We hire out board assembly lines to small electronics makers. The machines change customer several times a year and get rough handling from people new to them. We need an inline SMT pick and place machine.

1. Volume and price: 200 a year, at no more than €40,000 each without feeders.
2. Placing: twelve nozzles, 5,000 parts an hour on a mixed board, within 0.1 mm. Parts weigh up to 20 g and stand up to 10 mm high.
3. Boards: 60 to 350 mm wide, up to 340 mm long, 0.8 to 3 mm thick, with 5 mm free of parts along both running edges.
4. Line: boards enter at the left and leave at the right, 900 mm above the floor, with the front edge as the fixed reference. Neighbours talk by SMEMA signals.
5. Feeders: at least 55 of our electric feeders at once, all loaded from the front. They sit at 17 mm pitch on a 12 mm wide key, locate by a 6 mm and a 3 mm pin 16 mm apart, and take 24 V and CAN.
6. Room: no more than 2.2 m wide, 2.1 m deep and 2.1 m high with the front guard open, and no more than 1,500 kg.
7. Supplies: 230 V single phase, 2.5 kW; air at 0.5 to 0.7 MPa.
8. Moving: a pallet truck must lift it without covers coming off. The forks are 1,150 mm long and 85 mm high when lowered.
9. Duty and repair: two shifts a day. A damaged placing head is exchanged on site within an hour with hand tools, and we want to stock only one kind of spare.
10. Safety: opening a guard stops all motion, and nobody can reach moving axes during a run. Setting up with the guard open is limited to 250 mm/s.
11. Operators lean on things. The keyboard shelf must take 150 N anywhere.

## Design

**How many heads, and what carries them**

I start from the 5,000 parts an hour. A nozzle travels 51 mm down to the board and 51 mm back, about 0.2 s at 0.5 m/s. With 0.3 s allowed for moving and settling, a placement takes 0.5 s, so six take 3 s. Fetching the next six and showing them to a camera costs perhaps 2.5 s. A single six-nozzle head then manages 6 parts in 5.5 s, about 3,900 an hour, which is too few. Two such heads, one fetching while the other places, have a ceiling of 7,200.

Both heads must therefore move independently in X and Y, and all feeders are at the front. One cross beam carrying both heads gives them a common Y, so one cannot pick while the other places at the back of the board. With two cross beams, the rear one cannot get past the front one to the feeders. I choose two cantilever arms on a common X bed behind the conveyor. Each arm travels 870 mm in X, and its head runs 620 mm in Y along the arm's flank, from the pick line to the back of the widest board. The price is an overhang, and a board that the heads mostly use in turn.

**Keeping a long arm steady**

The arm is a hollow 6061 extrusion, 100 mm high and 1,075 mm long, on an extruded pedestal whose slanted front reaches forward under it. With a head of about 9 kg some 600 mm ahead of the front screws, it sags 90 × 600³ / (3 × 69,000 × 4.9 × 10⁶) ≈ 0.02 mm. It is vertical, so the nozzles' 4.5 mm of cushioning takes it up. Sideways sway needs measuring.

Each saddle rides on four size 25 blocks, on two rails 240 mm apart. The head's tipping moment is about 90 N × 0.85 m = 77 N m, or 320 N across the rails. The blocks are chosen for stiffness, not load.

Linear motors would suit the speed, but four of them with scales don't suit €40,000. I use ball screws with a 20 mm lead, driven directly at 3,000 rpm for 1 m/s. The X screw spans 1,020 mm. A 20 mm screw with a root near 17 mm would whirl at about 3,100 rpm, too close. A 25 mm screw with a root near 21 mm whirls at about 3,800. Its 2.4 N m servo gives 2π × 2.4 / 0.02 × 0.9 ≈ 680 N. The arm and head weigh about 41 kg, and the screw's inertia acts like another 30 kg, so I get roughly 9.5 m/s² before counting the rotor. Y has a 1.27 N m servo and a 20 mm screw, for 360 N.

The bed could be cast iron, which is heavier and better damped. At 200 a year I prefer an extrusion, sawn to 1,480 mm, with only its sole, rail seats, screw lanes and holes machined. It needs a large press, being 268 mm wide. It also grows more than the steel table below it: 11 × 10⁻⁶ × 1,480 × 10 ≈ 0.16 mm for a free bed over 10 K. A mark on the datum post, level with the clamped board, lets the head cameras correct for a shift; the stretch must be taken from the board's own marks.

The table is 19 mm steel, ground on both faces, on 26 pads that are welded to a frame of 100 × 100 × 6 tube and then faced to one plane.

**Six nozzles at 17 mm**

I set the nozzle pitch equal to the feeder pitch, so a head can pick six parts at once. That rules out a hollow motor round each spindle, since the stepper I need is 28 mm square. Instead each spindle is a 5 mm hollow ball spline. A belt turns it, and a rack and pinion lifts it. The motors of each kind stand in two staggered rows, 34 mm apart within a row. The Z rows are 20 tooth pitches apart, so one rack fits both.

The pinion's pitch radius is 5 mm, so 0.07 N m gives 14 N. The return spring takes at most 4 N of that. With power off it still pushes up with over 2 N against about 1 N of slide weight. If a test shows that this also overcomes the motor's detent, it saves twelve brakes. Rack and pinion are C45, hardened, and the rack is ground, for two-shift running.

A 5 mm nozzle mouth at 70 kPa holds 19.6 × 0.07 = 1.4 N, against 0.2 N for a 20 g part. Raised nozzles stand at 955 mm and the tape guards at 938 mm, so a 10 mm part clears them by 7 mm.

**Boards and feeders**

Three belt zones let one board wait, one be worked on and one leave. The front rail is fixed, and two linked lead screws move the rear one. An air cylinder lifts thin blades that press the board up against lips on the rails. The board's top is then always at 904 mm, whatever its thickness. The lips cover exactly the 5 mm free edge.

Two banks of 32 slots stand at the front. The locating walls are milled steel, because feeder pins will be rammed into them; the bank plates are aluminium. Spent tape drops through the table into boxes behind the front panel.

**Making it at 200 a year**

Long parts are extrusions with milled seats. Head plates, blocks and the screws' brackets are milled 6061. Covers are 1.5 mm sheet, laser cut and bent where needed, so there are no press tools to pay for. Rails, screws, motors, valves, cameras and controls are bought.

**Cables, assembly and exchange**

Twelve steppers and twelve valves per head would never pass a chain with 34 × 14 mm inside. Driver boards on the head reduce them to one supply and bus cable. Each arm's cables and hoses rise through the table behind the bed and pass an X chain, and the head's go on through a Y chain.

The frame gets its electrics first, then the table, conveyor, feeder banks, bed and arms, and last the covers and hood. Heads are built on a bench. Both are identical, and each locates on two dowels and is held by four M5 screws. Two M3 screws free its chain bracket, and two cables and two hoses unplug.

**Check against the brief**

- Price: not costed; the parts list must be priced before release. Ball screws, extrusions, steppers on the nozzles and bent sheet serve it.
- Rate: to be tested. The arms must stay 278 mm apart, so inner feeders and the far side of the board will cause waiting.
- Accuracy: to be tested, with arm sway and bed warming as the main doubts.
- Parts: 10 mm met if the tallest parts are placed last, since a nozzle's collar is only 9 mm above its mouth. 20 g is held at rest by the wide tip, which one nozzle of each head carries. Braking at 23 m/s² adds 0.02 × 23 ≈ 0.5 N sideways, so slip must be tested, and such parts moved more slowly if they shift. The fine tips hold only 0.28 × 0.07 ≈ 0.02 N, the bare weight of 2 g, so they are for parts of a few tenths of a gram.
- Boards: met. The rails open from 50 to 400 mm, the lip gap is 4 mm, and every nozzle reaches a 380 mm long station.
- Line: met at 900 mm, with a fixed front rail and SMEMA sockets.
- Feeders: 64 slots against 55, so the number is met. Slots and pin holes are drawn at the feeders' nominal sizes, so their play must still be set and tried with a feeder. One 3 A fuse feeds them all, so how many can advance at once is to be tested. Each head reaches only part of the other's bank. In its own, the outermost three or four slots are out of reach of some of its nozzles, though it can still pick the outer six together.
- Room: met at 1,979 × 1,848 × 1,827 mm, hood open, within 2,200 × 2,100 × 2,100 mm. Mass is estimated at 1,300 kg against 1,500, to be weighed.
- Supplies: air met: even at 0.5 MPa the lift cylinder gives 804 × 0.5 ≈ 400 N, against about 100 N of lift table. The 2.5 kW is to be tested: the servos alone are rated at 2.3 kW together, and pump and computer add 0.5 kW, so it relies on their not all working hard at once. The draw over a cycle must be worked out, and the servos' power capped if it is too high.
- Moving: no cover has to come off: met. The other covers hang 20 mm below the frame, and forks from the rear would lift on such a sheet edge. The lower rear panel therefore ends at 120 mm, 5 mm above the frame's underside, so that the forks, 85 mm high when lowered, pass below it and bear on the tubes. Being 1,150 mm long, they reach past the middle cross tube, which ends 940 mm in. Safe lifting is still missed: balance on the forks is untested, and the arms have no transport lock. Arms and heads need bolted transport locks, and the tipping margin on the forks must be worked out with them locked.
- Two shifts and the one-hour exchange: to be tested. Each nozzle makes 2 × 5,000 / 12 ≈ 830 strokes an hour, for which the life of springs, racks and hoses must be worked out. One spare head fits both arms: met.
- Safety: the hood and rear door switches make the drives brake, then cut their torque and the steppers' supply. The air cylinders can't simply be vented, since the board must stay clamped, and left live they could still move. Four normally closed valves in their lines shut as soon as a guard opens: the trapped air stops the cylinders and holds the clamp. How far they run on, and how long the clamp holds, is to be tested. Stopping all motion is still missed: the springs raise the nozzles. Stopping the nozzles' rise, at most 4 N, would take twelve brakes, so I ask the buyer whether it may stay. Set-up needs a key and a held button, at 250 mm/s. If each drive allows that, X and Y together make 250 × √2 ≈ 354 mm/s, so each must be limited to 175 mm/s. Reach is missed: below the shut hood the front is open at every empty slot, in the 110 mm gap between the banks and in the 55 mm to their left, and the board gates are 80 mm high. Blanking pieces and tunnels are needed, and their sizes must be worked out from the feeders' outline and from how far a hand can reach.
- Shelf: to be tested. At the right end one bracket carries 150 × 365 / 181 ≈ 303 N, which at 328 mm puts about 1.6 kN on an M5 screw, or 110 MPa. The pillar's thin sheet is the doubt, even with a 5 mm plate behind it: its bending must be worked out, and the plate tied to the frame if the sheet yields.

One more weak spot is the arms meeting. Their sensor trips about 45 mm ahead. At the servos' peak, three times the rated force, an arm brakes at about 23 m/s² with the rotor counted. From 1 m/s that takes 1² / (2 × 23) ≈ 22 mm, so two arms need 44 mm. If they touch, the buffer may crush 19 mm with 20 mm free beside the head, and the motor leads there have only about 14 mm. So the controller slows both arms to 0.4 m/s before the sensor's 45 mm begin. At the rated force, which brakes at about 7.7 m/s², an arm needs (1² − 0.4²) / (2 × 7.7) ≈ 55 mm for that, so two arms start slowing 155 mm before they would touch. From 0.4 m/s both together then stop in 2 × 0.4² / (2 × 23) ≈ 7 mm. The rate must be tested that way.

The model doesn't have the transport locks, the blanking pieces and the tunnels yet.

design.py (build123d, millimetres) builds the pieces and their assembly, and ends with product, the parts list, where each made piece names the folder of its shop programs. Its other words: bodies: what moves as one, the first standing still; joins: how the copies of a body hold; joints: a tree, each at 0 in the pose drawn; stops: copies that meet at the end of a range; loops: pins that close a linkage; couples: gears, screws, belts and cables; followers: pushed along until they touch; springs: their two ends; cables: drawn only; order: each copy with the way it comes from, and how far; show: about six seconds of the product at work; yearly: how many are made in a year; spec: the ratings, loads, sizes and flows of such a product; drives: what moves each axis; tools: tool points with their payload. Part 1 of 5:

FILE: design.py
"""Twin-arm SMT placement machine: two cantilever arms on a rear X bed, each with a head of six spindles."""

import math
from collections import defaultdict
from contextlib import contextmanager
from functools import cache
from types import SimpleNamespace as Sizes

from build123d import *


# Cabinet
HALF_WIDTH, BOTTOM, SPLIT, TOP = 900, 95, 740, 1460
DEPTH, PILLAR_DEPTH = 1500, 180
OPEN_LEFT, OPEN_RIGHT = -615, 675
MIDDLE = (OPEN_LEFT + OPEN_RIGHT) / 2
PILLAR_WIDTH = {"Left": HALF_WIDTH + OPEN_LEFT, "Right": HALF_WIDTH - OPEN_RIGHT}
SIDE = {"Left": -1, "Right": 1}
SHEET, SEAM = 1.5, 1
FOOT_X, FOOT_Y, FOOT_D = 780, (100, 1370), 140
PANEL_Z, PANEL_SCREW_X, PANEL_SCREW_Z = (100, 709), 575, (135, 678)
PULL_X, PULL_Z, PULL = 365, 462, (110, 38)
DOOR_Z, DOOR_SEAM_Z, DOOR_PULL_X, DOOR_PULL_Z, DOOR_CATCH_Z = 545, 955, 485, 985, 1020
DOOR_RIB, DOOR_RIB_PITCH, DOOR_RIB_Z = (30, 20), 305, (585, 1395)
ROOF_RIB_PITCH, ROOF_RIB_Y = 370, (424, 1454)  # of the door ribs' section
BOARD_GATE = (640, 1090), (870, 950)
TOWER_AT = (-656, 520)

# Frame
TUBE, TUBE_WALL, POST, POST_WALL = 100, 6, 40, 5
FRAME_X, FRAME_FRONT, FRAME_REAR = HALF_WIDTH - SHEET, 130, DEPTH - SHEET
FRAME_Z, ROOF_Z, TABLE_Z, TABLE_THICK, PAD = (115, 710), 1428, 735, 19, (60, 36, 6)
REAR_EDGE = FRAME_Z[0] + 5  # the lower rear panel ends here, so that a pallet truck's forks bear on the tubes
CROSS_FRONT, CROSS_MIDDLE, CROSS_BED = PILLAR_DEPTH + SHEET, 560, (1140, 1330)
TABLE_HALF, TABLE_Y = 850, (182, 1494)
DUCTS = {"chains": (2, 1472, 174, 60), "conveyor": (-420, 720, 100, 40)}
GLAND_AT, GLAND_D, GLAND_WAYS = (-740, 330), 40, {"earth": (3.5, -8, 8), "tower": (6, -8, -8), "feeder supply": (5, 8, -8), "feeder bus": (4, 8, 8)}  # cable and its place
FAN_X, FAN_Z, FAN = 420, 380, 120
INLET_AT = {"mains": (-700, 290), "air": (700, 290), "SMEMA in": (-620, 290), "SMEMA out": (-560, 290)}

# Hood
HINGE_Y, HINGE_PITCH, HINGE_LEAF = 376, 470, (94, 28)
HOOD_HALF, HOOD_CREASE, HOOD_TOP, HOOD_LEAN, HOOD_FRONT, HOOD_BACK = 636, 131, 357, 40, 470, 13.5
CHEEK, WINDOW, WINDOW_SCREW_X = 4, (1200, 380), (-365, -122, 122, 365)
STRUT_X, STRUT_FOOT, STRUT_HEAD = 606, (-60, -35), (-46, 217)
STRUT_OPEN = math.dist(STRUT_FOOT, STRUT_HEAD)

# Console, measured from the middle of the right pillar and from the floor
BUTTON_PLATE, SERVICE_PLATE, USB_PLATE = (1245, 118, 195), (855, 106, 177), (1021, 92, 58)  # height, width, length
BUTTONS = [(x, z) for z in (69, 27, -15) for x in (-30, 30)]
STOP_Z, KEY_Z, FUSE_Z, POWER_Z, SERVICE_USB_Z, PAIR = -62, 18, -12, -65, 68, 21
ISOLATOR_Z, ISOLATOR_WELL, ISOLATOR_DEPTH = 603, 106, 22
TRAY_X, TRAY_Z, TRAY = 40, 1078, (470, 198)
TRAY_OFF = 130  # the tray stands clear of the arc of the hood's edge
MONITOR_X, MONITOR_Z, MONITOR, SCREEN, MONITOR_OFF, VESA = 110, 1525, (357, 291), (323, 244), 48, 75
GAUGE_AT, MONITOR_WAY = (-8, 816), (60, 1365)

# Feeder banks and stations
PITCH, SLOTS = 17, 32
SLOT_X = [(k - (SLOTS - 1) / 2) * PITCH for k in range(SLOTS)]
BANK_X, BANK_WIDTH, BANK_FRONT, WALL_Y, WALL = (-280, 390), 560, 208, 470, (552, 12, 138)
BANK_GAP_X = sum(BANK_X) / 2
CAMERAS_AT = [(45, 450), (BANK_X[0], 556), (BANK_X[1], 556)]
RACKS_AT, BINS_AT, DATUM_AT = [(-460, 545), (540, 545)], [(-110, 565), (72, 565)], (12, 505)
TAPE_GAP, TAPE_WAY, CHUTE_SLOPE, CHUTE_LENGTH, WASTE_Y = 30, 540, 27, 255, (202, 296)  # the way of the spent tape

# Conveyor
BOARD_Z, RAIL_Y, RAIL_Z, RAIL_HALF, RAIL_THICK = 900, 660, 850, 890, 12
BOARD_WIDTH, WIDTH_RANGE = 250, (50, 400)
ZONES, BELT_SPAN, BELT_WHEEL = (-590, 0, 590), 550, 30
WHEEL_Z = BOARD_Z - 1 - BELT_WHEEL / 2 - RAIL_Z
LEAD_X, LEAD_Z, LEAD_PITCH, WIDTH_GUIDE_X, WIDTH_BELT = 560, 55, 3, 52, 110
STATION_X, STATION_HALF = 50, 190  # every nozzle and camera of both heads reaches the whole length of the clamped board
LIFT, LIFT_Y, LIFT_DECK, STOPPER_X, SENSOR_X = 15, 860, (356, 410, 8), STATION_X + STATION_HALF + 3, STATION_X + 150
LIP_GAP, THINNEST_BOARD, OVERTRAVEL = 4, 0.6, 0.4  # a clamped board's top lies at the lips, whatever its thickness
EDGE_CLEARANCE, FLARE = 5, (12, 3)  # IPC-SMEMA-9851: the board's free edge, and the lead-in at the rails' ends
BUFFER, ARM_BUFFER = 25, 50

BED_X, BED_Y, BED_HALF, BED_FLOOR, BED_TOP, BED_GAUGE = -50, 1290, 740, 30, 155, 120
ARM_X, X_RANGE = (-385, 175), ((-680, 190), (-370, 500))
SADDLE_X, SADDLE_HALF, SADDLE_Z = 40, 114, (930, 960)
ARM_Z, ARM_Y, ARM_BACK, ARM_FLANK, ARM_HALF, ARM_FLOOR, ARM_GAUGE = 1089, (365, 1440), -48, 35, 50, -5, 40
PEDESTAL_Y, PEDESTAL_KNEE = (1160, 1430), 60
HEAD_X, HEAD_Y, HEAD_Z, Y_RANGE = 142, 675, 955, (440, 1060)
CARRIAGE_Y, CARRIAGE_HALF = 75, 95
X_SCREW_Y, X_SCREW_FACE, Y_SCREW_FACE, LEAD = 45, 355, 1255, 20
DRIVE = {
    "X": Sizes(screw=25, journal=17, tail=14, bearing=40, ring=12, bore=34, locknut=(28, 13), coupling=(40, 44), length=100, width=84, height=60, base=30, wall=14,
               cap=(52, 8, 5, 19), nut=(40, 60, 62, 48, 12, 18, 6), bracket=(25, 34, 32, 105), bolt=8, span=1020, support=26, top=58, buffer_at=(-12, 42), sensor_at=(14, 42),
               flange=80, spigot=70, circle=90, shaft=(19, 35), body=135, motor_bolt=6),
    "Y": Sizes(screw=20, journal=15, tail=12, bearing=32, ring=9, bore=27, locknut=(25, 8), coupling=(32, 34), length=78, width=60, height=32, base=12, wall=12,
               cap=(42, 6, 4, 15), nut=(36, 48, 58, 44, 10, 16.6, 5), bracket=(20, 28, 26, 36), bolt=5, span=860, support=20, top=49, buffer_at=(-8, 42), sensor_at=(8, 42),
               flange=60, spigot=50, circle=70, shaft=(14, 30), body=112, motor_bolt=5)}
GUIDE = {  # rail width and height, block width, length and top, block holes, rail length, holes and their pitch
    "X": Sizes(rail=(23, 22), block=(48, 84, 40), holes=35, length=1440, count=24, pitch=60, bolt=6, sunk=9),
    "Y": Sizes(rail=(15, 15), block=(34, 61, 28), holes=26, length=840, count=14, pitch=60, bolt=4, sunk=5),
    "Width": Sizes(rail=(15, 15), block=(34, 61, 28), holes=26, length=420, count=7, pitch=60, bolt=4, sunk=5),
    "Z": Sizes(rail=(5, 4), block=(12, 20, 6), holes=8, length=75, count=3, pitch=30, bolt=2, sunk=2.2)}
CHAIN, CHAIN_LINK, CHAIN_X, CHAIN_Y, CHAIN_FLOOR, CHAIN_LEAD = (42, 20), 25, -25, 1462, 4, (65, 39)
CHAIN_STRAIGHT = {"Y": 380, "Left X": 475, "Right X": 475}

# Head, measured from the middle of the nozzle row, with the nozzles up
SPINDLES = [(k - 2.5) * PITCH for k in range(6)]
STROKE, CUSHION, HEAD_HALF = 55, 4.5, 66
PLATE_Y, PLATE_TOP = (30, 40), 372
BLOCK_Z, BLOCK_STEP, BRIDGE_Z = (19, 58), 43, (79, 84)
R_ROW, R_SLOT = {"Short": 30, "Long": 62}, 3  # each motor slides in its slots to tension its belt
PULLEY_D, PULLEY_Z, PULLEY_TOP = 12.22, 61, 76  # GT2, 20 teeth
LIFTER_Z, Z_BLOCK_Z, Z_HOME = 151, 175, 300
MODULE, PINION_TEETH, PINION_HUB, PINION_NECK, RACK_X, RACK_GAPS = 0.5, 20, 11, (8.6, 5.5), -2.5, (-6, 60)
PINION_R, TOOTH = MODULE * PINION_TEETH / 2, math.pi * MODULE
Z_ROWS = (210, 210 + 20 * TOOTH)
MANIFOLD_Z, VALVE_Y = (250, 280), (-12, 8)
COVER_X, COVER_Y, COVER_Z = (-87.5, 67.5), (-42, 118), (262, 381)
EYE_AT, EYE_Z, EYE = (-46, -94.5), 108, 29
CHAIN_ARM_Z, CHAIN_TOP = 252, 350
BOARD, BOARD_HOLES, BOARD_PLUGS, HEAD_BOARD_AT, PLUG_HIGH = (140, 86), (132, 78), (62, 36, (-17, 13)), (-10, 327), 24

# Metric screws: pitch, clearance hole, counterbore, head of ISO 4762, key
METRIC = {2: (0.4, 2.4, 4.3, 3.8, 1.5), 2.5: (0.45, 2.9, 5, 4.5, 2), 3: (0.5, 3.4, 6.5, 5.5, 2.5), 4: (0.7, 4.5, 8, 7, 3), 5: (0.8, 5.5, 9.5, 8.5, 4),
          6: (1, 6.6, 11, 10, 5), 8: (1.25, 9, 15, 13, 6), 10: (1.5, 11, 18, 16, 8), 12: (1.75, 13.5, 20, 18, 10)}
BUTTON_HEAD = {3: (5.7, 1.65, 2), 4: (7.6, 2.2, 2.5), 5: (9.5, 2.75, 3), 6: (10.5, 3.3, 4)}  # ISO 7380: head, height, key

STEEL, DC01, ALU, TURNING = "mild steel S235", "steel DC01", "aluminium 6061-T6", "free-cutting steel 11SMnPb30"
WHITE, DARK, BLACK = "#dde3e9 paint", "#3d3f43 paint", "#1e1f22 paint"
BRIGHT, BLACK_ANODISED, PLASTIC = "aluminium", "black anodised aluminium", "black plastic"
RIGHT, LEFT, BACK, FRONT, UP, DOWN = (1, 0, 0), (-1, 0, 0), (0, 1, 0), (0, -1, 0), (0, 0, 1), (0, 0, -1)
CUT = Mode.SUBTRACT
TIGHT, BOND, NIP = 0.01, 0.03, 0.1  # interference of a bearing fit, gap for retaining compound, and how far a clamped ring stands out of its seat
SLIDE, LEAD_IN, STOCK = 0.02, 0.5, 1  # play of a sliding fit, chamfer of a seat, and what an extrusion gives for machining

# ---------------------------------------------------------------- features

PIECES, PLACES, HOLES, DOWEL_SLOTS = {}, defaultdict(list), defaultdict(dict), {}
SKETCH_PLANE = {"X": (Plane.YZ, RIGHT), "Y": (Plane.XZ, BACK), "Z": (Plane.XY, UP)}


def made(name, material, finish, each=("",), **more):
    """Enters a made piece, or one for each variant, in the parts list."""
    for variant in each:
        title = name.format(variant)
        PIECES[title] = {"folder": title.lower().replace(" ", "_"), "material": material, "finish": finish, **more}
    return cache


def bought(name, article, finish, grams=None, each=("",), **more):
    """Enters a bought piece in the parts list; article and grams may be tables by variant."""
    for variant in each:
        pick = lambda value: value[variant] if isinstance(value, dict) else value
        PIECES[name.format(variant)] = {"bought": pick(article), "finish": pick(finish), **({"grams": pick(grams)} if grams else {}), **{k: pick(v) for k, v in more.items()}}
    return cache


def thread(d, pitch, z0, z1, male=True):
    return [{"male": male, "d": d, "pitch": pitch, "from": [0, 0, z0], "to": [0, 0, z1]}]


def about(size, middle=0):
    return middle - size / 2, middle + size / 2


def grid(us, vs):
    return [(u, v) for u in us for v in vs]


def outline(points):
    """A face through corners (u, v) or (u, v, radius)."""
    corners, ends = [Vector(p[0], p[1]) for p in points], []
    for k, corner in enumerate(corners):
        radius = points[k][2] if len(points[k]) > 2 else 0
        a, b = (corners[k - 1] - corner).normalized(), (corners[(k + 1) % len(corners)] - corner).normalized()
        half = math.acos(max(-1, min(1, a.dot(b)))) / 2
        leg = radius / math.tan(half)
        ends.append((corner + a * leg, corner + (a + b).normalized() * (radius / math.sin(half) - radius) if radius else None, corner + b * leg))
    edges = []
    for (start, middle, end), following in zip(ends, ends[1:] + ends[:1]):
        if middle is not None:
            edges.append(Edge.make_three_point_arc(start, middle, end))
        if (following[0] - end).length > 1e-6:
            edges.append(Edge.make_line(end, following[0]))
    return Face(Wire(edges))


def rectangle(u, v, radius=0):
    return [(u[0], v[0], radius), (u[1], v[0], radius), (u[1], v[1], radius), (u[0], v[1], radius)]


def hexagon(flats):
    return [(flats / math.sqrt(3) * math.cos(k * math.pi / 3), flats / math.sqrt(3) * math.sin(k * math.pi / 3)) for k in range(6)]


def extruded(axis, faces, span, mode):
    plane, way = SKETCH_PLANE[axis]
    extrude([Pos(Vector(way) * span[0]) * (plane * face) for face in faces], amount=span[1] - span[0], dir=way, mode=mode)


def prism(axis, points, span, mode=Mode.ADD, at=((0, 0),)):
    """Extrudes an outline along an axis, once at each place. Its corners are (y, z) for X, (x, z) for Y and (x, y) for Z."""
    extruded(axis, [Pos(*spot) * outline(points) for spot in at], span, mode)


def rod(axis, d, span, mode=Mode.ADD, at=((0, 0),)):
    extruded(axis, [Pos(*spot) * Face(Wire.make_circle(d / 2)) for spot in at], span, mode)


def seat_bore(axis, d, mouth, floor, at=((0, 0),)):
    """A bore for a bearing or a spigot, with a lead-in at its mouth."""
    plane, way = SKETCH_PLANE[axis]
    rod(axis, d, sorted((mouth, floor)), CUT, at)
    for spot in at:
        add(Solid.make_cone(d / 2 + LEAD_IN, d / 2, LEAD_IN, Plane(plane.from_local_coords(spot) + Vector(way) * mouth, z_dir=Vector(way) * (floor - mouth))), mode=CUT)


def block(x, y, z, mode=Mode.ADD):
    prism("Z", rectangle(x, y), z, mode)


def turned(profile, axis="Z", mode=Mode.ADD):
    """Revolves corners (diameter, place along the axis), or with a radius as third."""
    plane = Plane.XZ if axis == "Z" else Plane((0, 0, 0), x_dir=BACK, z_dir=DOWN)
    revolve(plane * outline([(p[0] / 2, *p[1:]) for p in profile]), Axis.Z if axis == "Z" else Axis.X, mode=mode)


def ring(bore, outside, span, axis="Z"):
    turned([(bore, span[0]), (outside, span[0]), (outside, span[1]), (bore, span[1])], axis)


def folded(axis, path, span, t=SHEET):
    """Sheet bent along a path at an inside radius of one thickness; the metal lies to the left of the path."""
    points = [Vector(*p) for p in path]
    lefts = [Vector(a.Y - b.Y, b.X - a.X).normalized() for a, b in zip(points, points[1:])]
    near, far = [], []
    for k, point in enumerate(points):
        before, after = lefts[max(k - 1, 0)], lefts[min(k, len(lefts) - 1)]
        bend, other = before.cross(after).Z, point + (before + after) * (t / (1 + before.dot(after)))
        near.append((point.X, point.Y, 0 if abs(bend) < 1e-9 else 2 * t if bend > 0 else t))
        far.append((other.X, other.Y, 0 if abs(bend) < 1e-9 else t if bend > 0 else 2 * t))
    prism(axis, near + far[::-1], span)


def pan(x, z, left=0, right=0, bottom=0, top=0, t=SHEET):
    """A face at y = 0 with flanges of these depths toward +y, and relieved corners."""
    inset = 2.5 * t
    if left or right:
        folded("Z", [(x[0], left)] * bool(left) + [(x[0], 0), (x[1], 0)] + [(x[1], right)] * bool(right), (z[0] + inset * bool(bottom), z[1] - inset * bool(top)), t)
    if top or bottom:
        folded("X", [(top, z[1])] * bool(top) + [(0, z[1]), (0, z[0])] + [(bottom, z[0])] * bool(bottom), (x[0] + inset * bool(left), x[1] - inset * bool(right)), t)


def box_tube(axis, u, v, wall, span):
    prism(axis, rectangle(about(u), about(v), 1.5 * wall), span)
    prism(axis, rectangle(about(u - 2 * wall), about(v - 2 * wall), wall / 2), span, CUT)


def drill_holes(builder, piece):
    """The clearance, tapped and reamed holes and the dowel's slot that the fasteners of the layout ask of a piece. A hole that would leave a skin goes through."""
    tools, solid = [], builder.part
    for hole in HOLES[piece].values():
        mouth, way, profile = Vector(hole.at), Vector(hole.way), [(hole.d, 0), (hole.d, hole.depth)]
        if hole.blind:
            core = hole.d - hole.pitch
            floor = hole.depth + (math.ceil(2 * hole.pitch) if "folder" in PIECES[piece] else 0)
            tip = floor + 0.3 * core * ("folder" in PIECES[piece])
            walls = sorted((point - mouth).dot(way) for point, _ in solid.find_intersection_points(Axis(mouth, way)))
            hole.wall = wall = next((w for w in walls if w > 0.05), math.inf)
            profile = [(hole.d, 0), (hole.d, wall + 0.01)] if wall < tip + 1 and "folder" in PIECES[piece] else profile + [(core, hole.depth), (core, floor)] * (floor > hole.depth) + [(0, tip)] * (tip > floor)
        if hole.sunk:
            profile = [(hole.counterbore, 0), (hole.counterbore, hole.sunk), (hole.d, hole.sunk), profile[-1]]
        corners = list(dict.fromkeys([(0, 0), *[(d / 2, z) for d, z in profile], (0, profile[-1][1])]))
        tools.append(Location(Plane(mouth, z_dir=way)) * Solid.revolve(Plane.XZ * outline(corners), 360, Axis.Z))
    if slot := DOWEL_SLOTS.get(piece):
        tools.append(slot.place * Solid.extrude(outline(rectangle(about(slot.width + 2 * slot.room), about(slot.width), slot.width / 2)), (0, 0, slot.depth)))
    if tools:
        add(tools, mode=CUT)


# ---------------------------------------------------------------- standard parts

@cache
def make_cap_screw(d, length):
    head, key = METRIC[d][3:]
    with BuildPart() as screw:
        turned([(0, -length), (0.8 * d, -length), (d, 0.1 * d - length), (d, 0), (head, 0), (head, 0.9 * d), (0.9 * head, d), (0, d)])
        prism("Z", hexagon(key), (0.45 * d, d), CUT)
    return screw.part


@cache
def make_button_screw(d, length):
    head, high, key = BUTTON_HEAD[d]
    with BuildPart() as screw:
        turned([(0, -length), (0.8 * d, -length), (d, 0.1 * d - length), (d, 0), (head, 0), (head, 0.15 * high), (0.8 * head, 0.65 * high), (0.42 * head, high), (0, high)])
        prism("Z", hexagon(key), (0.35 * high, high), CUT)
    return screw.part


@bought("Panel screw", "TAPPING 2.9x6.5", "steel")
def make_panel_screw():
    with BuildPart() as screw:
        turned([(0, -6.5), (0.6, -6.5), (2.9, -4.2), (2.9, 0), (5.5, 0), (5.5, 1.4), (3.6, 2.4), (0, 2.4)])
    return screw.part


@bought("Set screw M3x{}", {length: f"ISO4026 M3x{length}" for length in (3, 6)}, "blackened steel", each=(3, 6))
def make_set_screw(length):
    with BuildPart() as screw:
        turned([(0, -length), (2.3, -length), (3, 0.4 - length), (3, 0), (0, 0)])
        prism("Z", hexagon(1.5), (-1.2, 0), CUT)
    return screw.part


NUTS = {"M4": (4, 7, 3.2), "M5": (5, 8, 4.7), "M24": (24, 36, 12)}


@bought("Nut {}", {"M4": "ISO4032 M4", "M5": "ISO4032 M5", "M24": "ISO4035 M24"}, "zinc steel", each=NUTS)
def make_nut(size):
    d, flats, high = NUTS[size]
    with BuildPart() as nut:
        prism("Z", hexagon(flats), (0, high))
        rod("Z", d, (0, high), CUT)
    return nut.part


DOWELS = {6: ("Dowel", 16), 4: ("Small dowel", 10)}
DOWEL_ROOM = {6: 1, 4: 0.5}  # what a slot leaves the second dowel of a pair, both ways along their line


@bought("{}", {name: f"ISO2338 {d}x{length}" for d, (name, length) in DOWELS.items()}, "steel", each=("Dowel", "Small dowel"))
def make_dowel(d):
    length = DOWELS[d][1]
    with BuildPart() as pin:
        turned([(0, 0), (0.8 * d, 0), (d, 0.1 * d), (d, length - 0.1 * d), (0.8 * d, length), (0, length)])
    return pin.part


BEARINGS = {"X thrust": (17, 40, 24), "Y thrust": (15, 32, 18), "X floating": (17, 40, 12), "Y floating": (15, 32, 9),
            "Spline": (10, 15, 4), "Lifter": (4, 9, 4), "Rack": (4, 9, 4), "Idler": (8, 19, 6), "Lead screw": (8, 22, 7)}
BEARING_NAMES = {"X thrust": "angular contact ball bearing pair 7203-2RS DB 17x40x24", "Y thrust": "angular contact ball bearing pair 7002-2RS DB 15x32x18",
                 "X floating": "ball bearing 6203-2RS 17x40x12", "Y floating": "ball bearing 6002-2RS 15x32x9", "Spline": "ball bearing 6700-2RS 10x15x4",
                 "Lifter": "BEARING 684", "Rack": "ball bearing 684-2RS 4x9x4", "Idler": "ball bearing 698-2RS 8x19x6", "Lead screw": "ball bearing 608-2RS 8x22x7"}


@bought("{} bearing inner", BEARING_NAMES, "steel", each=BEARINGS)
def make_inner_ring(use):
    bore, outside, width = BEARINGS[use]
    with BuildPart() as inner:
        ring(bore, bore + 0.32 * (outside - bore), (0, width))
    return inner.part


@bought("{} bearing outer", BEARING_NAMES, "steel", each=BEARINGS)
def make_outer_ring(use):
    """The outer ring with its balls and seals, which stand back from both faces."""
    bore, outside, width = BEARINGS[use]
    race, lip = bore + 0.32 * (outside - bore) + 0.06, outside - 0.32 * (outside - bore)
    with BuildPart() as outer:
        turned([(race, 0.3), (lip, 0.3), (lip, 0), (outside, 0), (outside, width), (lip, width), (lip, width - 0.3), (race, width - 0.3)])
    return outer.part


GUIDE_NAMES = {"X": "linear guide HGH25CA, rail 1440", "Y": "linear guide HGH15CA, rail 840", "Width": "linear guide HGH15CA, rail 420", "Z": "miniature linear guide size 5, block tapped M2 on both sides of the rail, rail 75"}


@bought("{} rail", GUIDE_NAMES, "steel", {"X": 4620, "Y": 1220, "Width": 610, "Z": 11}, each=GUIDE)
def make_rail(axis):
    (w, h), size = GUIDE[axis].rail, GUIDE[axis]
    flank = [(w / 2, 0), (w / 2, 0.35 * h), (0.4 * w, 0.45 * h), (0.4 * w, 0.6 * h), (w / 2, 0.7 * h), (w / 2, h)] if axis != "Z" else [(w / 2, 0), (w / 2, h)]
    with BuildPart() as rail:
        prism("X", flank + [(-y, z) for y, z in flank[::-1]], about(size.length))
        drill_holes(rail, f"{axis} rail")
    return rail.part


@bought("{} block", GUIDE_NAMES, "steel", {"X": 510, "Y": 180, "Width": 180, "Z": 6}, each=GUIDE)
def make_guide_block(axis):
    (w, h), (width, length, top) = GUIDE[axis].rail, GUIDE[axis].block
    with BuildPart() as carriage:
        block(about(0.7 * length), about(width), (0.27 * h, top))
        block(about(length), about(0.96 * width), (0.27 * h, 0.97 * top))  # end caps with wipers
        block(about(length), about(w + 0.06), (0, h + 0.03), CUT)
        if axis != "Z":
            for side in (-1, 1):
                prism("X", [(side * 0.51 * w, 0.37 * h), (side * 0.41 * w, 0.46 * h), (side * 0.41 * w, 0.59 * h), (side * 0.51 * w, 0.68 * h)], about(length))  # ball rows
        drill_holes(carriage, f"{axis} block")
    return carriage.part


SERVO_NAMES = {"X": "AC servo motor 750 W 220 V 2.4 Nm 3000 rpm with 17 bit absolute encoder", "Y": "AC servo motor 400 W 220 V 1.27 Nm 3000 rpm with 17 bit absolute encoder"}


@bought("{} servo", SERVO_NAMES, BLACK, {"X": 2200, "Y": 1000}, each=DRIVE)
def make_servo(axis):
    d = DRIVE[axis]
    half, notch = d.flange / 2, d.circle / math.sqrt(8) - 6.5
    with BuildPart() as case:
        prism("X", rectangle(about(d.flange), about(d.flange), 4), (-d.body, 0))
        prism("X", rectangle(about(2 * (half - notch)), about(2 * (half - notch)), 5), (-d.body, -8), CUT, grid((-half, half), (-half, half)))  # room for the screws
        rod("X", d.spigot - 0.04, (0, 3))
        block((-d.body + 6, -d.body + 28), about(20), (half, half + 12))  # encoder socket
        block((-d.body + 40, -d.body + 62), about(20), (half, half + 12))  # power socket
        rod("X", d.shaft[0] + 0.06, (-d.body + 25, 3), CUT)
        rod("X", 0.55 * d.flange + 1, (-d.body + 45, -20), CUT)
        drill_holes(case, f"{axis} servo")
    return case.part


@bought("{} servo rotor", SERVO_NAMES, "steel", {"X": 700, "Y": 300}, each=DRIVE)
def make_servo_rotor(axis):
    d = DRIVE[axis]
    with BuildPart() as rotor:
        rod("X", d.shaft[0], (-d.body + 25.1, d.shaft[1]))
        rod("X", 0.55 * d.flange, (-d.body + 45.1, -20.1))
    return rotor.part


STEPPERS = {"R": (28, 51, 22, 5, 20, 23), "Z": (28, 60, 22, 5, 20, 23), "Belt": (42, 40, 22, 5, 24, 31), "Width": (57, 56, 38.1, 8, 28, 47.14)}  # face, length, pilot, shaft, its length, holes
STEPPER_NAMES = {"R": "stepper motor NEMA 11 24 V 0.7 A 0.1 Nm", "Z": "closed-loop stepper motor NEMA 11 24 V 0.7 A 0.1 Nm with encoder",
                 "Belt": "stepper motor NEMA 17 24 V 0.7 A 0.4 Nm", "Width": "stepper motor NEMA 23 24 V 2 A 1 Nm"}


@bought("{} motor", STEPPER_NAMES, DARK, {"R": 150, "Z": 165, "Belt": 230, "Width": 560}, each=STEPPERS)
def make_stepper(use):
    face, length, pilot, shaft, *_ = STEPPERS[use]
    with BuildPart() as case:
        prism("Z", rectangle(about(face), about(face), 2), (-length, 0))
        prism("Z", rectangle(about(4), about(4), 1), (-0.8 * length, -0.2 * length), CUT, grid(about(face), about(face)))  # the stack between the end bells
        rod("Z", pilot - 0.04, (0, 2))
        block(about(10), about(6, face / 4), (-length - 5, -length))  # socket
        rod("Z", shaft + 0.06, (-length + 5, 2), CUT)
        rod("Z", face / 2 + 0.4, (-length + 10, -10), CUT)
        drill_holes(case, f"{use} motor")
    return case.part


@bought("{} motor rotor", STEPPER_NAMES, "steel", {"R": 35, "Z": 40, "Belt": 60, "Width": 140}, each=STEPPERS)
def make_stepper_rotor(use):
    face, length, _, shaft, reach, _ = STEPPERS[use]
    with BuildPart() as rotor:
        rod("Z", shaft, (-length + 5.1, reach))
        rod("Z", face / 2, (-length + 10.1, -10.1))
        block((shaft / 2 - 0.5, shaft), about(shaft), (4, reach), CUT)  # flat
    return rotor.part


BELTS = {"Short": (R_ROW["Short"], PULLEY_D, 6), "Long": (R_ROW["Long"], PULLEY_D, 6), "Edge": (BELT_SPAN, BELT_WHEEL, 3), "Link": (2 * LEAD_X, 24.96, 6), "Width": (WIDTH_BELT, 24.96, 6)}
BELT_NAMES = {"Short": "timing belt GT2 100 x 6", "Long": "timing belt GT2 164 x 6", "Edge": "elastic antistatic flat belt 1150 x 3 x 1, fitted with 4% of stretch", "Link": "timing belt GT2 2320 x 6", "Width": "timing belt GT2 300 x 6"}


@bought("{} belt", BELT_NAMES, {**dict.fromkeys(BELTS, "black rubber"), "Edge": "green rubber"}, each=BELTS, material="rubber")
def make_belt(use):
    span, d, width = BELTS[use]
    with BuildPart() as belt:
        with BuildSketch(), Locations((span / 2, 0)):
            SlotCenterToCenter(span, d + 2)
            SlotCenterToCenter(span, d, mode=CUT)
        extrude(amount=width)
    return belt.part


PULLEYS = {"Motor": (PULLEY_D, 5, 11, 7), "Spline": (PULLEY_D, 8 + BOND, 11, 7), "Width": (24.96, 8, 16, 7)}  # outside, bore, hub and its length
PULLEY_NAMES = {"Motor": "timing pulley GT2 20 teeth, bore 5, flange at the hub", "Spline": "timing pulley GT2 20 teeth, D bore 8, one flange", "Width": "timing pulley GT2 40 teeth, bore 8"}
HUB_SCREW_Z = 11.5


@bought("{} pulley", PULLEY_NAMES, BRIGHT, each=PULLEYS, material=ALU)
def make_pulley(use):
    d, bore, hub, reach = PULLEYS[use]
    with BuildPart() as pulley:
        ring(bore, d, (0, 8))
        for flange in {"Motor": [(7, 8)], "Spline": [(-1, 0)], "Width": [(-1, 0), (7, 8)]}[use]:  # an R belt runs between one flange of each of its pulleys
            ring(bore, d + 2.8, flange)
        ring(bore, hub, (8, 8 + reach))
        if use == "Spline":
            ring(bore, hub, (BLOCK_Z[1] - PULLEY_Z, -1))  # bears on the inner ring
            block((bore / 2 - 0.5, bore / 2 + 0.3), about(0.7 * bore), (-1, 8))  # flat
        drill_holes(pulley, f"{use} pulley")
    return pulley.part


@bought("Buffer", "urethane buffer 14 x 25 with stud M6", "#c9a227 rubber", 8, threads=thread(6, 1, 0, -8))
def make_buffer():
    with BuildPart() as buffer:
        turned([(0, -8), (6, -8), (6, 0), (14, 0), (14, BUFFER, 2), (0, BUFFER)])
    return buffer.part


@bought("Arm buffer", "urethane buffer 25 x 50 with stud M8", "#c9a227 rubber", 35, threads=thread(8, 1.25, 0, -14))
def make_arm_buffer():
    """It takes 50 J in 19 of crush. One stands at each end of an X screw, and one between the saddles, which meet on it 20 before a head would touch the other arm."""
    with BuildPart() as buffer:
        turned([(0, -14), (8, -14), (8, 0), (25, 0), (25, ARM_BUFFER, 3), (0, ARM_BUFFER)])
    return buffer.part


@bought("Limit sensor", "photoelectric proximity sensor M8 24 V, range adjustable from 10 to 100 mm", "steel", 12, threads=thread(8, 1, BUFFER - 15, -18))
def make_limit_sensor():
    """It trips 5 ahead of a Y buffer, 30 ahead of an X buffer and 45 ahead of the one between the arms; an arm brakes from full speed in 22."""
    with BuildPart() as sensor:
        rod("Z", 8, (-18, BUFFER - 15))
    return sensor.part


CHAINS = {"Y": (CHAIN_TOP + HEAD_Z - ARM_Z - ARM_HALF, HEAD_Y - sum(Y_RANGE) / 2),  # height of the loop, and how far the moving end stands from mid travel
          "Left X": (SADDLE_Z[0] - TABLE_Z, ARM_X[0] - sum(X_RANGE[0]) / 2), "Right X": (SADDLE_Z[0] - TABLE_Z, sum(X_RANGE[1]) / 2 - ARM_X[1])}


CHAIN_NAME, TROUGH_END = "cable chain 42 x 20, pitch 25, with tapped steel end brackets and guide trough", {"Y": 440, "Left X": 55, "Right X": 55}


@bought("{} chain", CHAIN_NAME, "#2a2c30 plastic", {"Y": 420, "Left X": 500, "Right X": 500}, each=CHAINS, material="PA6")
def make_chain(use):
    """The fixed end is at the origin; the loop lies toward -x."""
    (high, shift), (width, thick), low = CHAINS[use], CHAIN, CHAIN_FLOOR + 0.1
    centre, radius = (shift - CHAIN_STRAIGHT[use]) / 2, (high - low) / 2

    def band(outer, inner):
        r, s = radius - outer, radius - inner
        return [(0, low + outer), (0, low + inner), (centre - s, low + inner, s), (centre - s, high - inner, s), (shift, high - inner), (shift, high - outer), (centre - r, high - outer, r), (centre - r, low + outer, r)]

    with BuildPart() as chain:
        prism("Y", band(0, thick), about(width))
        prism("Y", band(3, thick - 3), about(width - 8), CUT)
        for end, z in ((0, (low + 3, low + thick)), (shift, (high - thick, high - 3))):
            block((end - 24, end), about(width - 8), z, CUT)  # open end brackets
        links = [(x, z) for end, z in ((0, low + thick - 1.5), (shift, high - thick + 1.5)) for x in range(int(end) - 45, int(centre), -CHAIN_LINK)]
        prism("Y", rectangle(about(10), about(3)), about(width - 8), CUT, links)  # gaps between the cross bars
        bars = [Pos(centre, low + radius) * Rot(0, 0, angle) * Pos(radius, 0) * outline(rectangle(about(8), about(8))) for angle in range(99, 270, 18)]
        extruded("Y", bars, about(width - 8), CUT)
        drill_holes(chain, f"{use} chain")
    return chain.part


@bought("{} chain trough", CHAIN_NAME, "#2a2c30 plastic", each=CHAINS, material="PA6")
def make_chain_trough(use):
    span = (CHAINS[use][1] - CHAIN_STRAIGHT[use]) / 2, TROUGH_END[use]
    with BuildPart() as trough:
        block(span, about(CHAIN[0] + 4), (0, 18))
        block(span, about(CHAIN[0] + 0.6), (CHAIN_FLOOR, 18), CUT)
        drill_holes(trough, f"{use} chain trough")
    return trough.part


# ---------------------------------------------------------------- ball screw drives: along x, from the thrust bearing's face

SCREW_NAMES = {"X": "ball screw 2520 with nut, ends machined", "Y": "ball screw 2020 with nut, ends machined"}
JOURNAL_THREAD = {a: [{"male": True, "d": d.journal, "pitch": 1, "from": [-2 * d.ring, 0, 0], "to": [-2 * d.ring - d.locknut[1] - 2, 0, 0]}] for a, d in DRIVE.items()}


@bought("{} ball screw", SCREW_NAMES, "steel", {"X": 3950, "Y": 2200}, each=DRIVE, threads=JOURNAL_THREAD)
def make_ball_screw(axis):
    d = DRIVE[axis]
    neck, tail, end = -2 * d.ring - d.locknut[1] - 2, d.shaft[1] + 5 - d.length, d.span + 2 * d.ring
    with BuildPart() as screw:
        turned([(0, tail), (d.tail, tail), (d.tail, neck), (d.journal, neck), (d.journal, 0), (d.screw, 0), (d.screw, d.span), (d.journal + TIGHT, d.span), (d.journal + TIGHT, end - 1), (d.journal - 2, end), (0, end)], "X")
    return screw.part


@bought("{} ball nut", SCREW_NAMES, "steel", {"X": 480, "Y": 330}, each=DRIVE)
def make_ball_nut(axis):
    body, length, flange, flats, thick, *_ = DRIVE[axis].nut
    with BuildPart() as nut:
        rod("X", flange, (0, thick))
        block((0, thick), about(flange), about(flats), Mode.INTERSECT)
        rod("X", body - 0.04, (thick - length, 0))
        rod("X", DRIVE[axis].screw + 0.06, (thick - length, thick), CUT)
        drill_holes(nut, f"{axis} ball nut")
    return nut.part


@bought("{} locknut", {"X": "precision locknut M17x1", "Y": "precision locknut M15x1"}, "blackened steel", each=DRIVE, threads={a: thread(d.journal, 1, 0, d.locknut[1], False) for a, d in DRIVE.items()})
def make_locknut(axis):
    d = DRIVE[axis]
    with BuildPart() as nut:
        ring(d.journal, d.locknut[0], (0, d.locknut[1]))
        prism("Z", rectangle(about(4), about(4)), (2, d.locknut[1]), CUT, [(0, y) for y in about(d.locknut[0])])  # hook spanner slots
    return nut.part


@bought("{} coupling", {"X": "disc coupling 40 x 44 with clamp hubs, bores 14 and 19", "Y": "disc coupling 32 x 34 with clamp hubs, bores 12 and 14"}, BRIGHT, {"X": 120, "Y": 65}, each=DRIVE)
def make_coupling(axis):
    d = DRIVE[axis]
    outside, half = d.coupling[0], d.coupling[1] / 2
    with BuildPart() as coupling:
        turned([(d.shaft[0], -half), (outside, -half), (outside, -2), (outside - 4, -2), (outside - 4, 2), (outside, 2), (outside, half), (d.tail, half), (d.tail, 0), (d.shaft[0], 0)], "X")
        for hub in ((-half, -4), (4, half)):
            block(hub, about(1), (0, outside), CUT)  # clamp slit
    return coupling.part


@made("{} motor bracket", ALU, BLACK_ANODISED, each=DRIVE)
def make_motor_bracket(axis):
    d = DRIVE[axis]
    wall, face, floor = -2 * d.ring - 5, d.wall - d.length, d.base - d.height
    with BuildPart() as bracket:
        prism("Y", [(-NIP, -d.height), (-NIP, d.top), (wall, d.top), (wall, floor), (face, floor), (face, d.flange / 2), (-d.length, d.flange / 2), (-d.length, -d.height)], about(d.width))
        seat_bore("X", d.bearing + SLIDE, -NIP, -2 * d.ring)
        rod("X", d.bore, (wall, 0), CUT)
        seat_bore("X", d.spigot, -d.length, 4 - d.length)
        rod("X", d.coupling[0] + 4, (-d.length, face), CUT)
        drill_holes(bracket, f"{axis} motor bracket")
    return bracket.part


@made("{} bearing cap", ALU, BLACK_ANODISED, each=DRIVE)
def make_bearing_cap(axis):
    side, thick, *_ = DRIVE[axis].cap
    with BuildPart() as cap:
        prism("X", rectangle(about(side), about(side), 4), (0, thick))
        rod("X", DRIVE[axis].bore, (0, thick), CUT)
        drill_holes(cap, f"{axis} bearing cap")
    return cap.part


@made("{} end support", ALU, BLACK_ANODISED, each=DRIVE)
def make_end_support(axis):
    d = DRIVE[axis]
    with BuildPart() as support:
        block((0, d.support), about(d.width), (-d.height, d.top))
        seat_bore("X", d.bearing + SLIDE, 0, d.ring + 1)  # the ring slides as the screw warms
        rod("X", d.bore, (0, d.support), CUT)
        drill_holes(support, f"{axis} end support")
    return support.part


@made("{} nut bracket", ALU, BLACK_ANODISED, each=DRIVE)
def make_nut_bracket(axis):
    length, width, below, above = DRIVE[axis].bracket
    with BuildPart() as bracket:
        prism("X", [(-width, -below, 5), (width, -below, 5), (width, above), (-width, above)], (-length, length))
        seat_bore("X", DRIVE[axis].nut[0], length, -length)
        drill_holes(bracket, f"{axis} nut bracket")
    return bracket.part


# ---------------------------------------------------------------- bed and arms

BED_WALL, BED_WAY, SHOULDER = 28, 36, {"X": 3, "Y": 2}
BED_BOLTS, BED_WAYS, BED_SCREWS = grid(range(-560, 561, 280), (-74, 74)), [(630, -22), (-630, 22)], grid((-620, -210, 210, 620), (-80, 80))
BED_LANE = about(DRIVE["X"].width, X_SCREW_Y)[0], X_SCREW_Y + DRIVE["X"].width / 2 + 2
BED_HALF_SECTION = [(BED_GAUGE + BED_WALL / 2, -STOCK), (BED_GAUGE + BED_WALL / 2, BED_TOP + SHOULDER["X"]), (BED_GAUGE - BED_WALL / 2, BED_TOP + SHOULDER["X"]),
                    (BED_GAUGE - BED_WALL / 2, BED_FLOOR + STOCK, 8), (BED_LANE[0] + STOCK, BED_FLOOR + STOCK), (BED_LANE[0] + STOCK, BED_FLOOR + 5)]
BED_SECTION = BED_HALF_SECTION + [(-y, *rest) for y, *rest in BED_HALF_SECTION[::-1]]
BED_SEATS = [(-BED_GAUGE - BED_WALL / 2, GUIDE["X"].rail[0] / 2 - BED_GAUGE), about(BED_WALL, BED_GAUGE)]


@made("X bed", ALU, "#8d9196 anodised aluminium")
def make_x_bed():
    """A trough whose walls carry the rails. The front rail bears on a shoulder and the screws' supports on the middle rib, all cut in one set-up."""
    length = about(2 * BED_HALF)
    with BuildPart() as bed:
        prism("X", BED_SECTION, length)
        block(length, about(2 * BED_GAUGE + BED_WALL), (-STOCK, 0), CUT)  # sole
        for seat in BED_SEATS:
            block(length, seat, (BED_TOP, BED_TOP + SHOULDER["X"]), CUT)
        for side in (-1, 1):
            block(length, sorted(side * y for y in BED_LANE), (BED_FLOOR, BED_FLOOR + 5), CUT)
        rod("Z", BED_WAY, (0, BED_FLOOR), CUT, BED_WAYS)  # for the servos' cables
        rod("Z", 14, (0, BED_FLOOR), CUT, BED_SCREWS)  # over the heads of the table's screws
        drill_holes(bed, "X bed")
    return bed.part


ARM_SENSOR_WAY = (SADDLE_HALF - 26, 60)


@made("Saddle", ALU, "#6b6e73 anodised aluminium")
def make_saddle():
    with BuildPart() as saddle:
        prism("Z", rectangle((-SADDLE_HALF, SADDLE_HALF), (-150, 194), 6), (0, SADDLE_Z[1] - SADDLE_Z[0]))
        prism("Z", rectangle((-55, -9), (CHAIN_Y - BED_Y - 20, 220), 9), (0, SADDLE_Z[1] - SADDLE_Z[0]), CUT)  # way for the cables
        drill_holes(saddle, "Saddle")
    return saddle.part


PEDESTAL_HIGH, PEDESTAL_FLANGE = ARM_Z - ARM_HALF - SADDLE_Z[1], 14
PEDESTAL_SECTION = [(-70, -STOCK, 1), (74, -STOCK, 1), (74, PEDESTAL_FLANGE, 1), (ARM_FLANK, PEDESTAL_FLANGE, 4), (ARM_FLANK, PEDESTAL_HIGH + STOCK, 1), (-45, PEDESTAL_HIGH + STOCK, 1),
                    (-45, PEDESTAL_HIGH - 6, 2), (-8, PEDESTAL_FLANGE, 4), (-70, PEDESTAL_FLANGE, 1)]
PEDESTAL_VOID = [(3, PEDESTAL_FLANGE, 2), (25, PEDESTAL_FLANGE, 2), (25, PEDESTAL_HIGH - PEDESTAL_FLANGE, 2), (-26, PEDESTAL_HIGH - PEDESTAL_FLANGE, 2)]
PEDESTAL_LENGTH, PEDESTAL_BOLTS = PEDESTAL_Y[1] - PEDESTAL_Y[0], [(13, y) for y in (20, 95, 170, 245)]
KNEE_BOLTS, ARM_DOWELS, PEDESTAL_DOWELS = [(13, -100), (-10, -100)], [(13, -60), (13, 208)], [(58, 20), (58, 250)]


@made("Pedestal", ALU, BLACK_ANODISED)
def make_pedestal():
    knee = PEDESTAL_HIGH * math.tan(math.radians(PEDESTAL_KNEE))
    with BuildPart() as pedestal:
        prism("Y", PEDESTAL_SECTION, (-knee, PEDESTAL_LENGTH))
        prism("Y", PEDESTAL_VOID, (-knee, PEDESTAL_LENGTH), CUT)
        for face in ((-STOCK, 0), (PEDESTAL_HIGH, PEDESTAL_HIGH + STOCK)):
            block((-80, 80), (-knee, PEDESTAL_LENGTH), face, CUT)
        prism("X", [(0, 0), (-knee, PEDESTAL_HIGH), (-knee, 0)], (-80, 80), CUT)
        rod("Z", 15, (0, PEDESTAL_FLANGE), CUT, PEDESTAL_BOLTS)  # access to the arm's screws
        drill_holes(pedestal, "Pedestal")
    return pedestal.part


ARM_RAW, ARM_SHOULDER_Z, ARM_GROOVE = ARM_FLANK + SHOULDER["Y"], -ARM_GAUGE - GUIDE["Y"].rail[0] / 2, DRIVE["Y"].width + 0.15
ARM_SECTION = [(ARM_BACK, -ARM_HALF - STOCK, 1), (ARM_RAW, -ARM_HALF - STOCK, 1), (ARM_RAW, -31, 1), (ARM_FLOOR + STOCK, -31, 0.8), (ARM_FLOOR + STOCK, 31, 0.8), (ARM_RAW, 31, 1),
               (ARM_RAW, ARM_HALF, 1), (ARM_BACK, ARM_HALF, 2)]
ARM_VOID, ARM_LENGTH = rectangle((ARM_BACK + 8, ARM_FLOOR - 11), (8 - ARM_HALF, ARM_HALF - 8), 4), ARM_Y[1] - ARM_Y[0]


@made("Arm", ALU, BLACK_ANODISED)
def make_arm():
    with BuildPart() as arm:
        prism("Y", ARM_SECTION, (0, ARM_LENGTH))
        prism("Y", ARM_VOID, (0, ARM_LENGTH), CUT)
        block((ARM_BACK, ARM_RAW), (0, ARM_LENGTH), (-ARM_HALF - STOCK, -ARM_HALF), CUT)  # underside
        block((ARM_FLANK, ARM_RAW), (0, ARM_LENGTH), (ARM_SHOULDER_Z, ARM_HALF), CUT)  # rail seats, with a shoulder for the lower rail
        block((ARM_FLOOR, ARM_FLOOR + STOCK), (0, ARM_LENGTH), about(ARM_GROOVE), CUT)  # lines up the screw's supports
        drill_holes(arm, "Arm")
    return arm.part


@made("Tip cover", DC01, "#4a4a4e paint")
def make_tip_cover():
    with BuildPart() as cover:
        pan((ARM_BACK - 2, 50), about(2 * (ARM_HALF + SHEET)), left=50, right=30, bottom=50, top=50)
        drill_holes(cover, "Tip cover")
    return cover.part


# ---------------------------------------------------------------- head

CARRIAGE_X = ARM_FLANK + GUIDE["Y"].block[2] - HEAD_X
CARRIAGE_Z, CARRIAGE_FACE, WEB_Y = about(116, ARM_Z - HEAD_Z), CARRIAGE_X + 12, PLATE_Y[1] + 12
CARRIAGE_SECTION = [(CARRIAGE_X - STOCK, CARRIAGE_Y - CARRIAGE_HALF, 1), (CARRIAGE_FACE, CARRIAGE_Y - CARRIAGE_HALF, 1), (CARRIAGE_FACE, PLATE_Y[1] - STOCK, 0.8), (56, PLATE_Y[1] - STOCK, 1), (56, WEB_Y, 1),
                    (CARRIAGE_FACE, WEB_Y, 4), (CARRIAGE_FACE, CARRIAGE_Y + CARRIAGE_HALF, 1), (CARRIAGE_X - STOCK, CARRIAGE_Y + CARRIAGE_HALF, 1)]
HEAD_SEAT, REAR_EYE_AT = (-HEAD_HALF - 0.1, 56), (0, WEB_Y + EYE / 2)


@made("Carriage", ALU, BLACK_ANODISED)
def make_carriage():
    with BuildPart() as carriage:
        prism("Z", CARRIAGE_SECTION, CARRIAGE_Z)
        block((CARRIAGE_X - STOCK, CARRIAGE_X), about(2 * CARRIAGE_HALF, CARRIAGE_Y), CARRIAGE_Z, CUT)  # seat of the guide blocks and the nut bracket
        block(HEAD_SEAT, (PLATE_Y[1] - STOCK, PLATE_Y[1]), CARRIAGE_Z, CUT)
        drill_holes(carriage, "Carriage")
    return carriage.part


Z_MOTORS = [(x + RACK_X + PINION_R, Z_ROWS[k % 2]) for k, x in enumerate(SPINDLES)]
R_MOTORS = [(x, -R_ROW["Long" if k % 2 else "Short"]) for k, x in enumerate(SPINDLES)]
R_SCREWS = [(x + s * STEPPERS["R"][5] / 2, y - s * STEPPERS["R"][5] / 2) for x, y in R_MOTORS for s in (-1, 1)]


@made("Head plate", ALU, BLACK_ANODISED)
def make_head_plate():
    wing = COVER_X[0] + SHEET
    with BuildPart() as plate:
        prism("Y", [(-HEAD_HALF, BLOCK_Z[0]), (HEAD_HALF, BLOCK_Z[0]), (HEAD_HALF, PLATE_TOP), (wing, PLATE_TOP), (wing, COVER_Z[0] + 2), (-HEAD_HALF, COVER_Z[0] + 2, 7)], PLATE_Y)
        rod("Y", 12, PLATE_Y, CUT, Z_MOTORS)
        seat_bore("Y", STEPPERS["Z"][2], PLATE_Y[1], PLATE_Y[1] - 2.5, Z_MOTORS)
        prism("Y", rectangle((-45, 25), (325, 350), 7), PLATE_Y, CUT)  # lets air to the boards
        prism("Y", rectangle((-45, 45), (66, 84), 7), PLATE_Y, CUT)  # lightening window
        prism("Y", rectangle((-HEAD_HALF - 15, CARRIAGE_FACE + 4.5), (CARRIAGE_Z[0] - 6, CARRIAGE_Z[1] + 6), 7), PLATE_Y, CUT)  # passes the carriage's screw heads
        drill_holes(plate, "Head plate")
    return plate.part


BEARING_WAY = 15.5  # the lower bearings pass freely up to their seats


@made("Spindle block", ALU, BLACK_ANODISED)
def make_spindle_block():
    _, outside, width = BEARINGS["Spline"]
    row = [(x, 0) for x in SPINDLES]
    with BuildPart() as body:
        prism("X", [(-46, BLOCK_Z[0]), (PLATE_Y[0], BLOCK_Z[0]), (PLATE_Y[0], BLOCK_Z[1]), (-14, BLOCK_Z[1]), (-14, BLOCK_STEP), (-46, BLOCK_STEP)], (-HEAD_HALF, HEAD_HALF))
        rod("Z", outside - 1.4, BLOCK_Z, CUT, row)
        for x in SPINDLES:
            mouth = BLOCK_STEP - width - LEAD_IN
            way = [(0, BLOCK_Z[0]), (BEARING_WAY, BLOCK_Z[0]), (BEARING_WAY, mouth), (outside - TIGHT, mouth + 0.15), (outside - TIGHT, BLOCK_STEP), (0, BLOCK_STEP)]
            revolve(Pos(x, 0, 0) * (Plane.XZ * outline([(d / 2, z) for d, z in way])), Axis((x, 0, 0), UP), mode=CUT)
        seat_bore("Z", outside - TIGHT, BLOCK_Z[1], BLOCK_Z[1] - width, row)
        prism("Z", rectangle((-50, 50), (-37, -14), 7), (BLOCK_Z[0] + 5, BLOCK_STEP), CUT)  # lightening pocket
        rod("Z", 5, (BLOCK_Z[0], BLOCK_STEP), CUT, [(x, y) for x, y in R_SCREWS if y > -46])  # for the key of the R motors' screws
        drill_holes(body, "Spindle block")
    return body.part


@made("Motor bridge", ALU, BLACK_ANODISED)
def make_motor_bridge():
    with BuildPart() as bridge:
        prism("Z", rectangle((-HEAD_HALF, HEAD_HALF), (-78, -13)), BRIDGE_Z)
        for leg in ((-HEAD_HALF, 9.5 - HEAD_HALF), (HEAD_HALF - 9.5, HEAD_HALF)):
            block(leg, (-46, -15), (BLOCK_STEP, BRIDGE_Z[0]))
        for d, spots in ((STEPPERS["R"][2] + 0.1, R_MOTORS), (METRIC[2.5][1], R_SCREWS)):
            prism("Z", rectangle(about(d), about(d + R_SLOT), d / 2), BRIDGE_Z, CUT, spots)
        drill_holes(bridge, "Motor bridge")
    return bridge.part


SPLINE_NAME, SHAFT_END, SPRING_Y = "rotary ball spline 5 mm, hollow shaft with nut", 24, 12.5

@bought("Spindle", SPLINE_NAME, "steel", 17, threads=thread(4, 0.7, SHAFT_END + 6, SHAFT_END))
def make_spindle():
    with BuildPart() as shaft:
        turned([(2, SHAFT_END), (4, SHAFT_END), (4, SHAFT_END + 6), (5, SHAFT_END + 6), (5, LIFTER_Z), (4 - BOND, LIFTER_Z), (4 - BOND, LIFTER_Z + 6.6), (3.2, LIFTER_Z + 7), (2, LIFTER_Z + 7)])
        prism("Z", rectangle(about(1), about(1.2)), (SHAFT_END + 6, LIFTER_Z), CUT, [(-2.5, 0), (2.5, 0)])  # ball grooves
    return shaft.part


@bought("Spline nut", SPLINE_NAME, "steel", 13)
def make_spline_nut():
    seat = BLOCK_STEP - BEARINGS["Spline"][2]
    with BuildPart() as nut:
        turned([(5.06, seat - 2), (11.5, seat - 2), (11.5, seat), (10 - SLIDE, seat), (10 - SLIDE, BLOCK_Z[1]), (8, BLOCK_Z[1]), (8, PULLEY_TOP), (5.06, PULLEY_TOP)])
        prism("Z", rectangle(about(0.94), about(1.14)), (seat, BLOCK_Z[1]), at=[(-2.5, 0), (2.5, 0)])  # ball rows
        block((3.5, 5), about(8), (PULLEY_Z - 1, PULLEY_TOP), CUT)  # flat
    return nut.part


@made("Nozzle holder", "stainless steel 420", "steel", threads=thread(4, 0.7, SHAFT_END + 6, SHAFT_END - 1.5, False))
def make_nozzle_holder():
    with BuildPart() as holder:
        turned([(5, 11 + LEAD_IN), (5 + 2 * LEAD_IN, 11), (7.4, 11), (8, 11.3), (8, SHAFT_END + 5.7), (7.4, SHAFT_END + 6), (4, SHAFT_END + 6), (4, SHAFT_END - 1.5), (3.3, SHAFT_END - 1.5), (3.3, 20), (4.8, 20), (4.8, 19.4), (5, 19.4)])
    return holder.part


NOZZLE_NAME, NOZZLE_COLLAR = "spring-cushioned vacuum nozzle with a collar magnet of 3 N", 12


@bought("Nozzle", NOZZLE_NAME, "steel", 2)
def make_nozzle():
    with BuildPart() as shank:
        turned([(2.4, 9), (NOZZLE_COLLAR, 9), (NOZZLE_COLLAR, 11), (4.98, 11), (4.98, 18.3), (3.6, 19), (1.2, 19), (1.2, 13 + CUSHION), (3.4, 13 + CUSHION), (3.4, 12), (2.4, 12)])
    return shank.part


@bought("{} nozzle tip", NOZZLE_NAME, "black ceramic", 0.3, each=("Fine", "Wide"))
def make_nozzle_tip(size):
    """At 70 kPa the fine one lifts 2 g, the wide one 140 g."""
    mouth = [(0.6, 0), (1.2, 0), (2.34, 3)] if size == "Fine" else [(0.6, 1.5), (5, 0.6), (5, 0), (6, 0), (6, 1.5), (2.34, 3)]
    with BuildPart() as tip:
        turned(mouth + [(2.34, 12), (3.34, 12), (3.34, 13), (0.6, 13)])
    return tip.part


RODS = {"Spring": (6, 110), "Rack": (4, 16)}


@bought("{} rod", {use: f"hardened ground rod {d} x {length}" for use, (d, length) in RODS.items()}, "steel", each=RODS, material="hardened shaft steel")
def make_guide_rod(use):
    d, length = RODS[use][0] - BOND, RODS[use][1]
    with BuildPart() as guide_rod:
        turned([(0, 0), (d - 0.6, 0), (d, 0.6), (d, length - 0.6), (d - 0.6, length), (0, length)])
    return guide_rod.part


SPRING_WIRE, SPRING_D = 0.5, 8


@made("Return spring", "spring steel", "steel")
def make_return_spring():
    """2.3 N with the nozzle up, nearly three times the slide's weight; 4 N with it down, 11 short of solid. Its shear stress runs from 380 to 660 MPa."""
    with BuildPart() as spring:
        ring(SPRING_D - 2 * SPRING_WIRE, SPRING_D, (0, LIFTER_Z - BLOCK_Z[1]))
    return spring.part


@bought("Spindle seal", "rotary shaft seal 4 x 8 x 2", "black rubber", material="rubber NBR")
def make_spindle_seal():
    """Its heel is at z = 0. It is fitted with the lip toward the open air, which presses the lip onto the shaft and the heel onto its shoulder."""
    with BuildPart() as seal:
        turned([(5.6, 0), (8.1, 0), (8.1, 2), (7, 2), (7, 0.8), (5.6, 0.8), (4.6, 2), (3.7, 1.5)])
    return seal.part


RACK_BACK, RACK_THICK, RACK_STOCK, LIFTER_WALL, SEAL_SHOULDER = -8, 3.8, 0.1, 4, 6.2
RACK_Y = (PLATE_Y[0] - GUIDE["Z"].block[2] - RACK_THICK, PLATE_Y[0] - GUIDE["Z"].block[2])
POTTING = 0.2  # the bearing is bedded in retaining compound that sets after the block is screwed to its slide, and so keeps the line of the spline


@made("Air block", ALU, BLACK_ANODISED)
def make_air_block():
    _, outside, width = BEARINGS["Lifter"]
    top = Z_BLOCK_Z + 6 - LIFTER_Z
    with BuildPart() as lifter:
        prism("X", [(-7, 0), (RACK_Y[0], 0), (RACK_Y[0], top), (RACK_Y[0] - LIFTER_WALL, top), (RACK_Y[0] - LIFTER_WALL, 14), (-7, 14)], about(15))
        seat_bore("Z", outside + POTTING, 0, width)
        rod("Z", 8, (0, SEAL_SHOULDER), CUT)  # seat of the seal
        rod("Z", 6, (0, 8), CUT)  # air chamber
        drill_holes(lifter, "Air block")
    return lifter.part


@made("Z rack", "steel C45", "blackened steel")
def make_z_rack(teeth=True):
    """Hardened, and ground on its back and both faces. Its origin lies on the pitch line, at the gap that meets the lower pinion."""
    base, root = about(24, Z_BLOCK_Z - Z_ROWS[0]), -1.25 * MODULE
    back, wide, top = RACK_BACK - RACK_X - 2 * RACK_STOCK * (not teeth), 7 - RACK_X, (RACK_GAPS[1] + 1.5) * TOOTH
    gap = lambda x: TOOTH / 4 + 0.02 + x * math.tan(math.radians(20))
    with BuildPart() as rack:
        prism("Y", [(back, base[0]), (wide, base[0]), (wide, base[1]), (MODULE, base[1], 3.5), (MODULE, top), (back, top)], (0, RACK_THICK))
        if teeth:
            prism("Y", [(root, -gap(root)), (1, -gap(1)), (1, gap(1)), (root, gap(root))], (0, RACK_THICK), CUT, [(0, k * TOOTH) for k in range(RACK_GAPS[0], RACK_GAPS[1] + 1)])
        drill_holes(rack, "Z rack")
    return rack.part


@made("Z pinion", "steel C45", "blackened steel")
def make_z_pinion(teeth=True):
    base, root, tip = PINION_R * math.cos(math.radians(20)), PINION_R - 1.25 * MODULE, PINION_R + MODULE
    involute = lambda r: math.sqrt(max(r / base, 1) ** 2 - 1) - math.acos(min(base / r, 1))
    half = lambda r: (TOOTH / 4 - 0.02) / PINION_R + involute(PINION_R) - involute(r)
    flank = [(r, -half(r)) for r in (root, base, PINION_R, PINION_R + MODULE / 2, tip)]
    tooth = flank + [(r, -a) for r, a in flank[::-1]]
    with BuildPart() as pinion:
        if teeth:
            prism("Z", [(r * math.cos(a + math.tau * k / PINION_TEETH), r * math.sin(a + math.tau * k / PINION_TEETH)) for k in range(PINION_TEETH) for r, a in tooth], (0, 6))
        else:
            rod("Z", 2 * tip, (0, 6))
        rod("Z", PINION_NECK[0], (-PINION_NECK[1], 0))  # room for the hob
        rod("Z", 2 * tip, (-PINION_HUB, -PINION_NECK[1]))
        rod("Z", STEPPERS["Z"][3], (-PINION_HUB, 6), CUT)
        drill_holes(pinion, "Z pinion")
    return pinion.part


STOP_BAR, STOP_PAD = (124, 5, 8), (100, 3)


@made("Z stop bar", ALU, BLACK_ANODISED)
def make_z_stop_bar():
    with BuildPart() as bar:
        block(about(STOP_BAR[0]), (0, STOP_BAR[1]), about(STOP_BAR[2]))
        drill_holes(bar, "Z stop bar")
    return bar.part
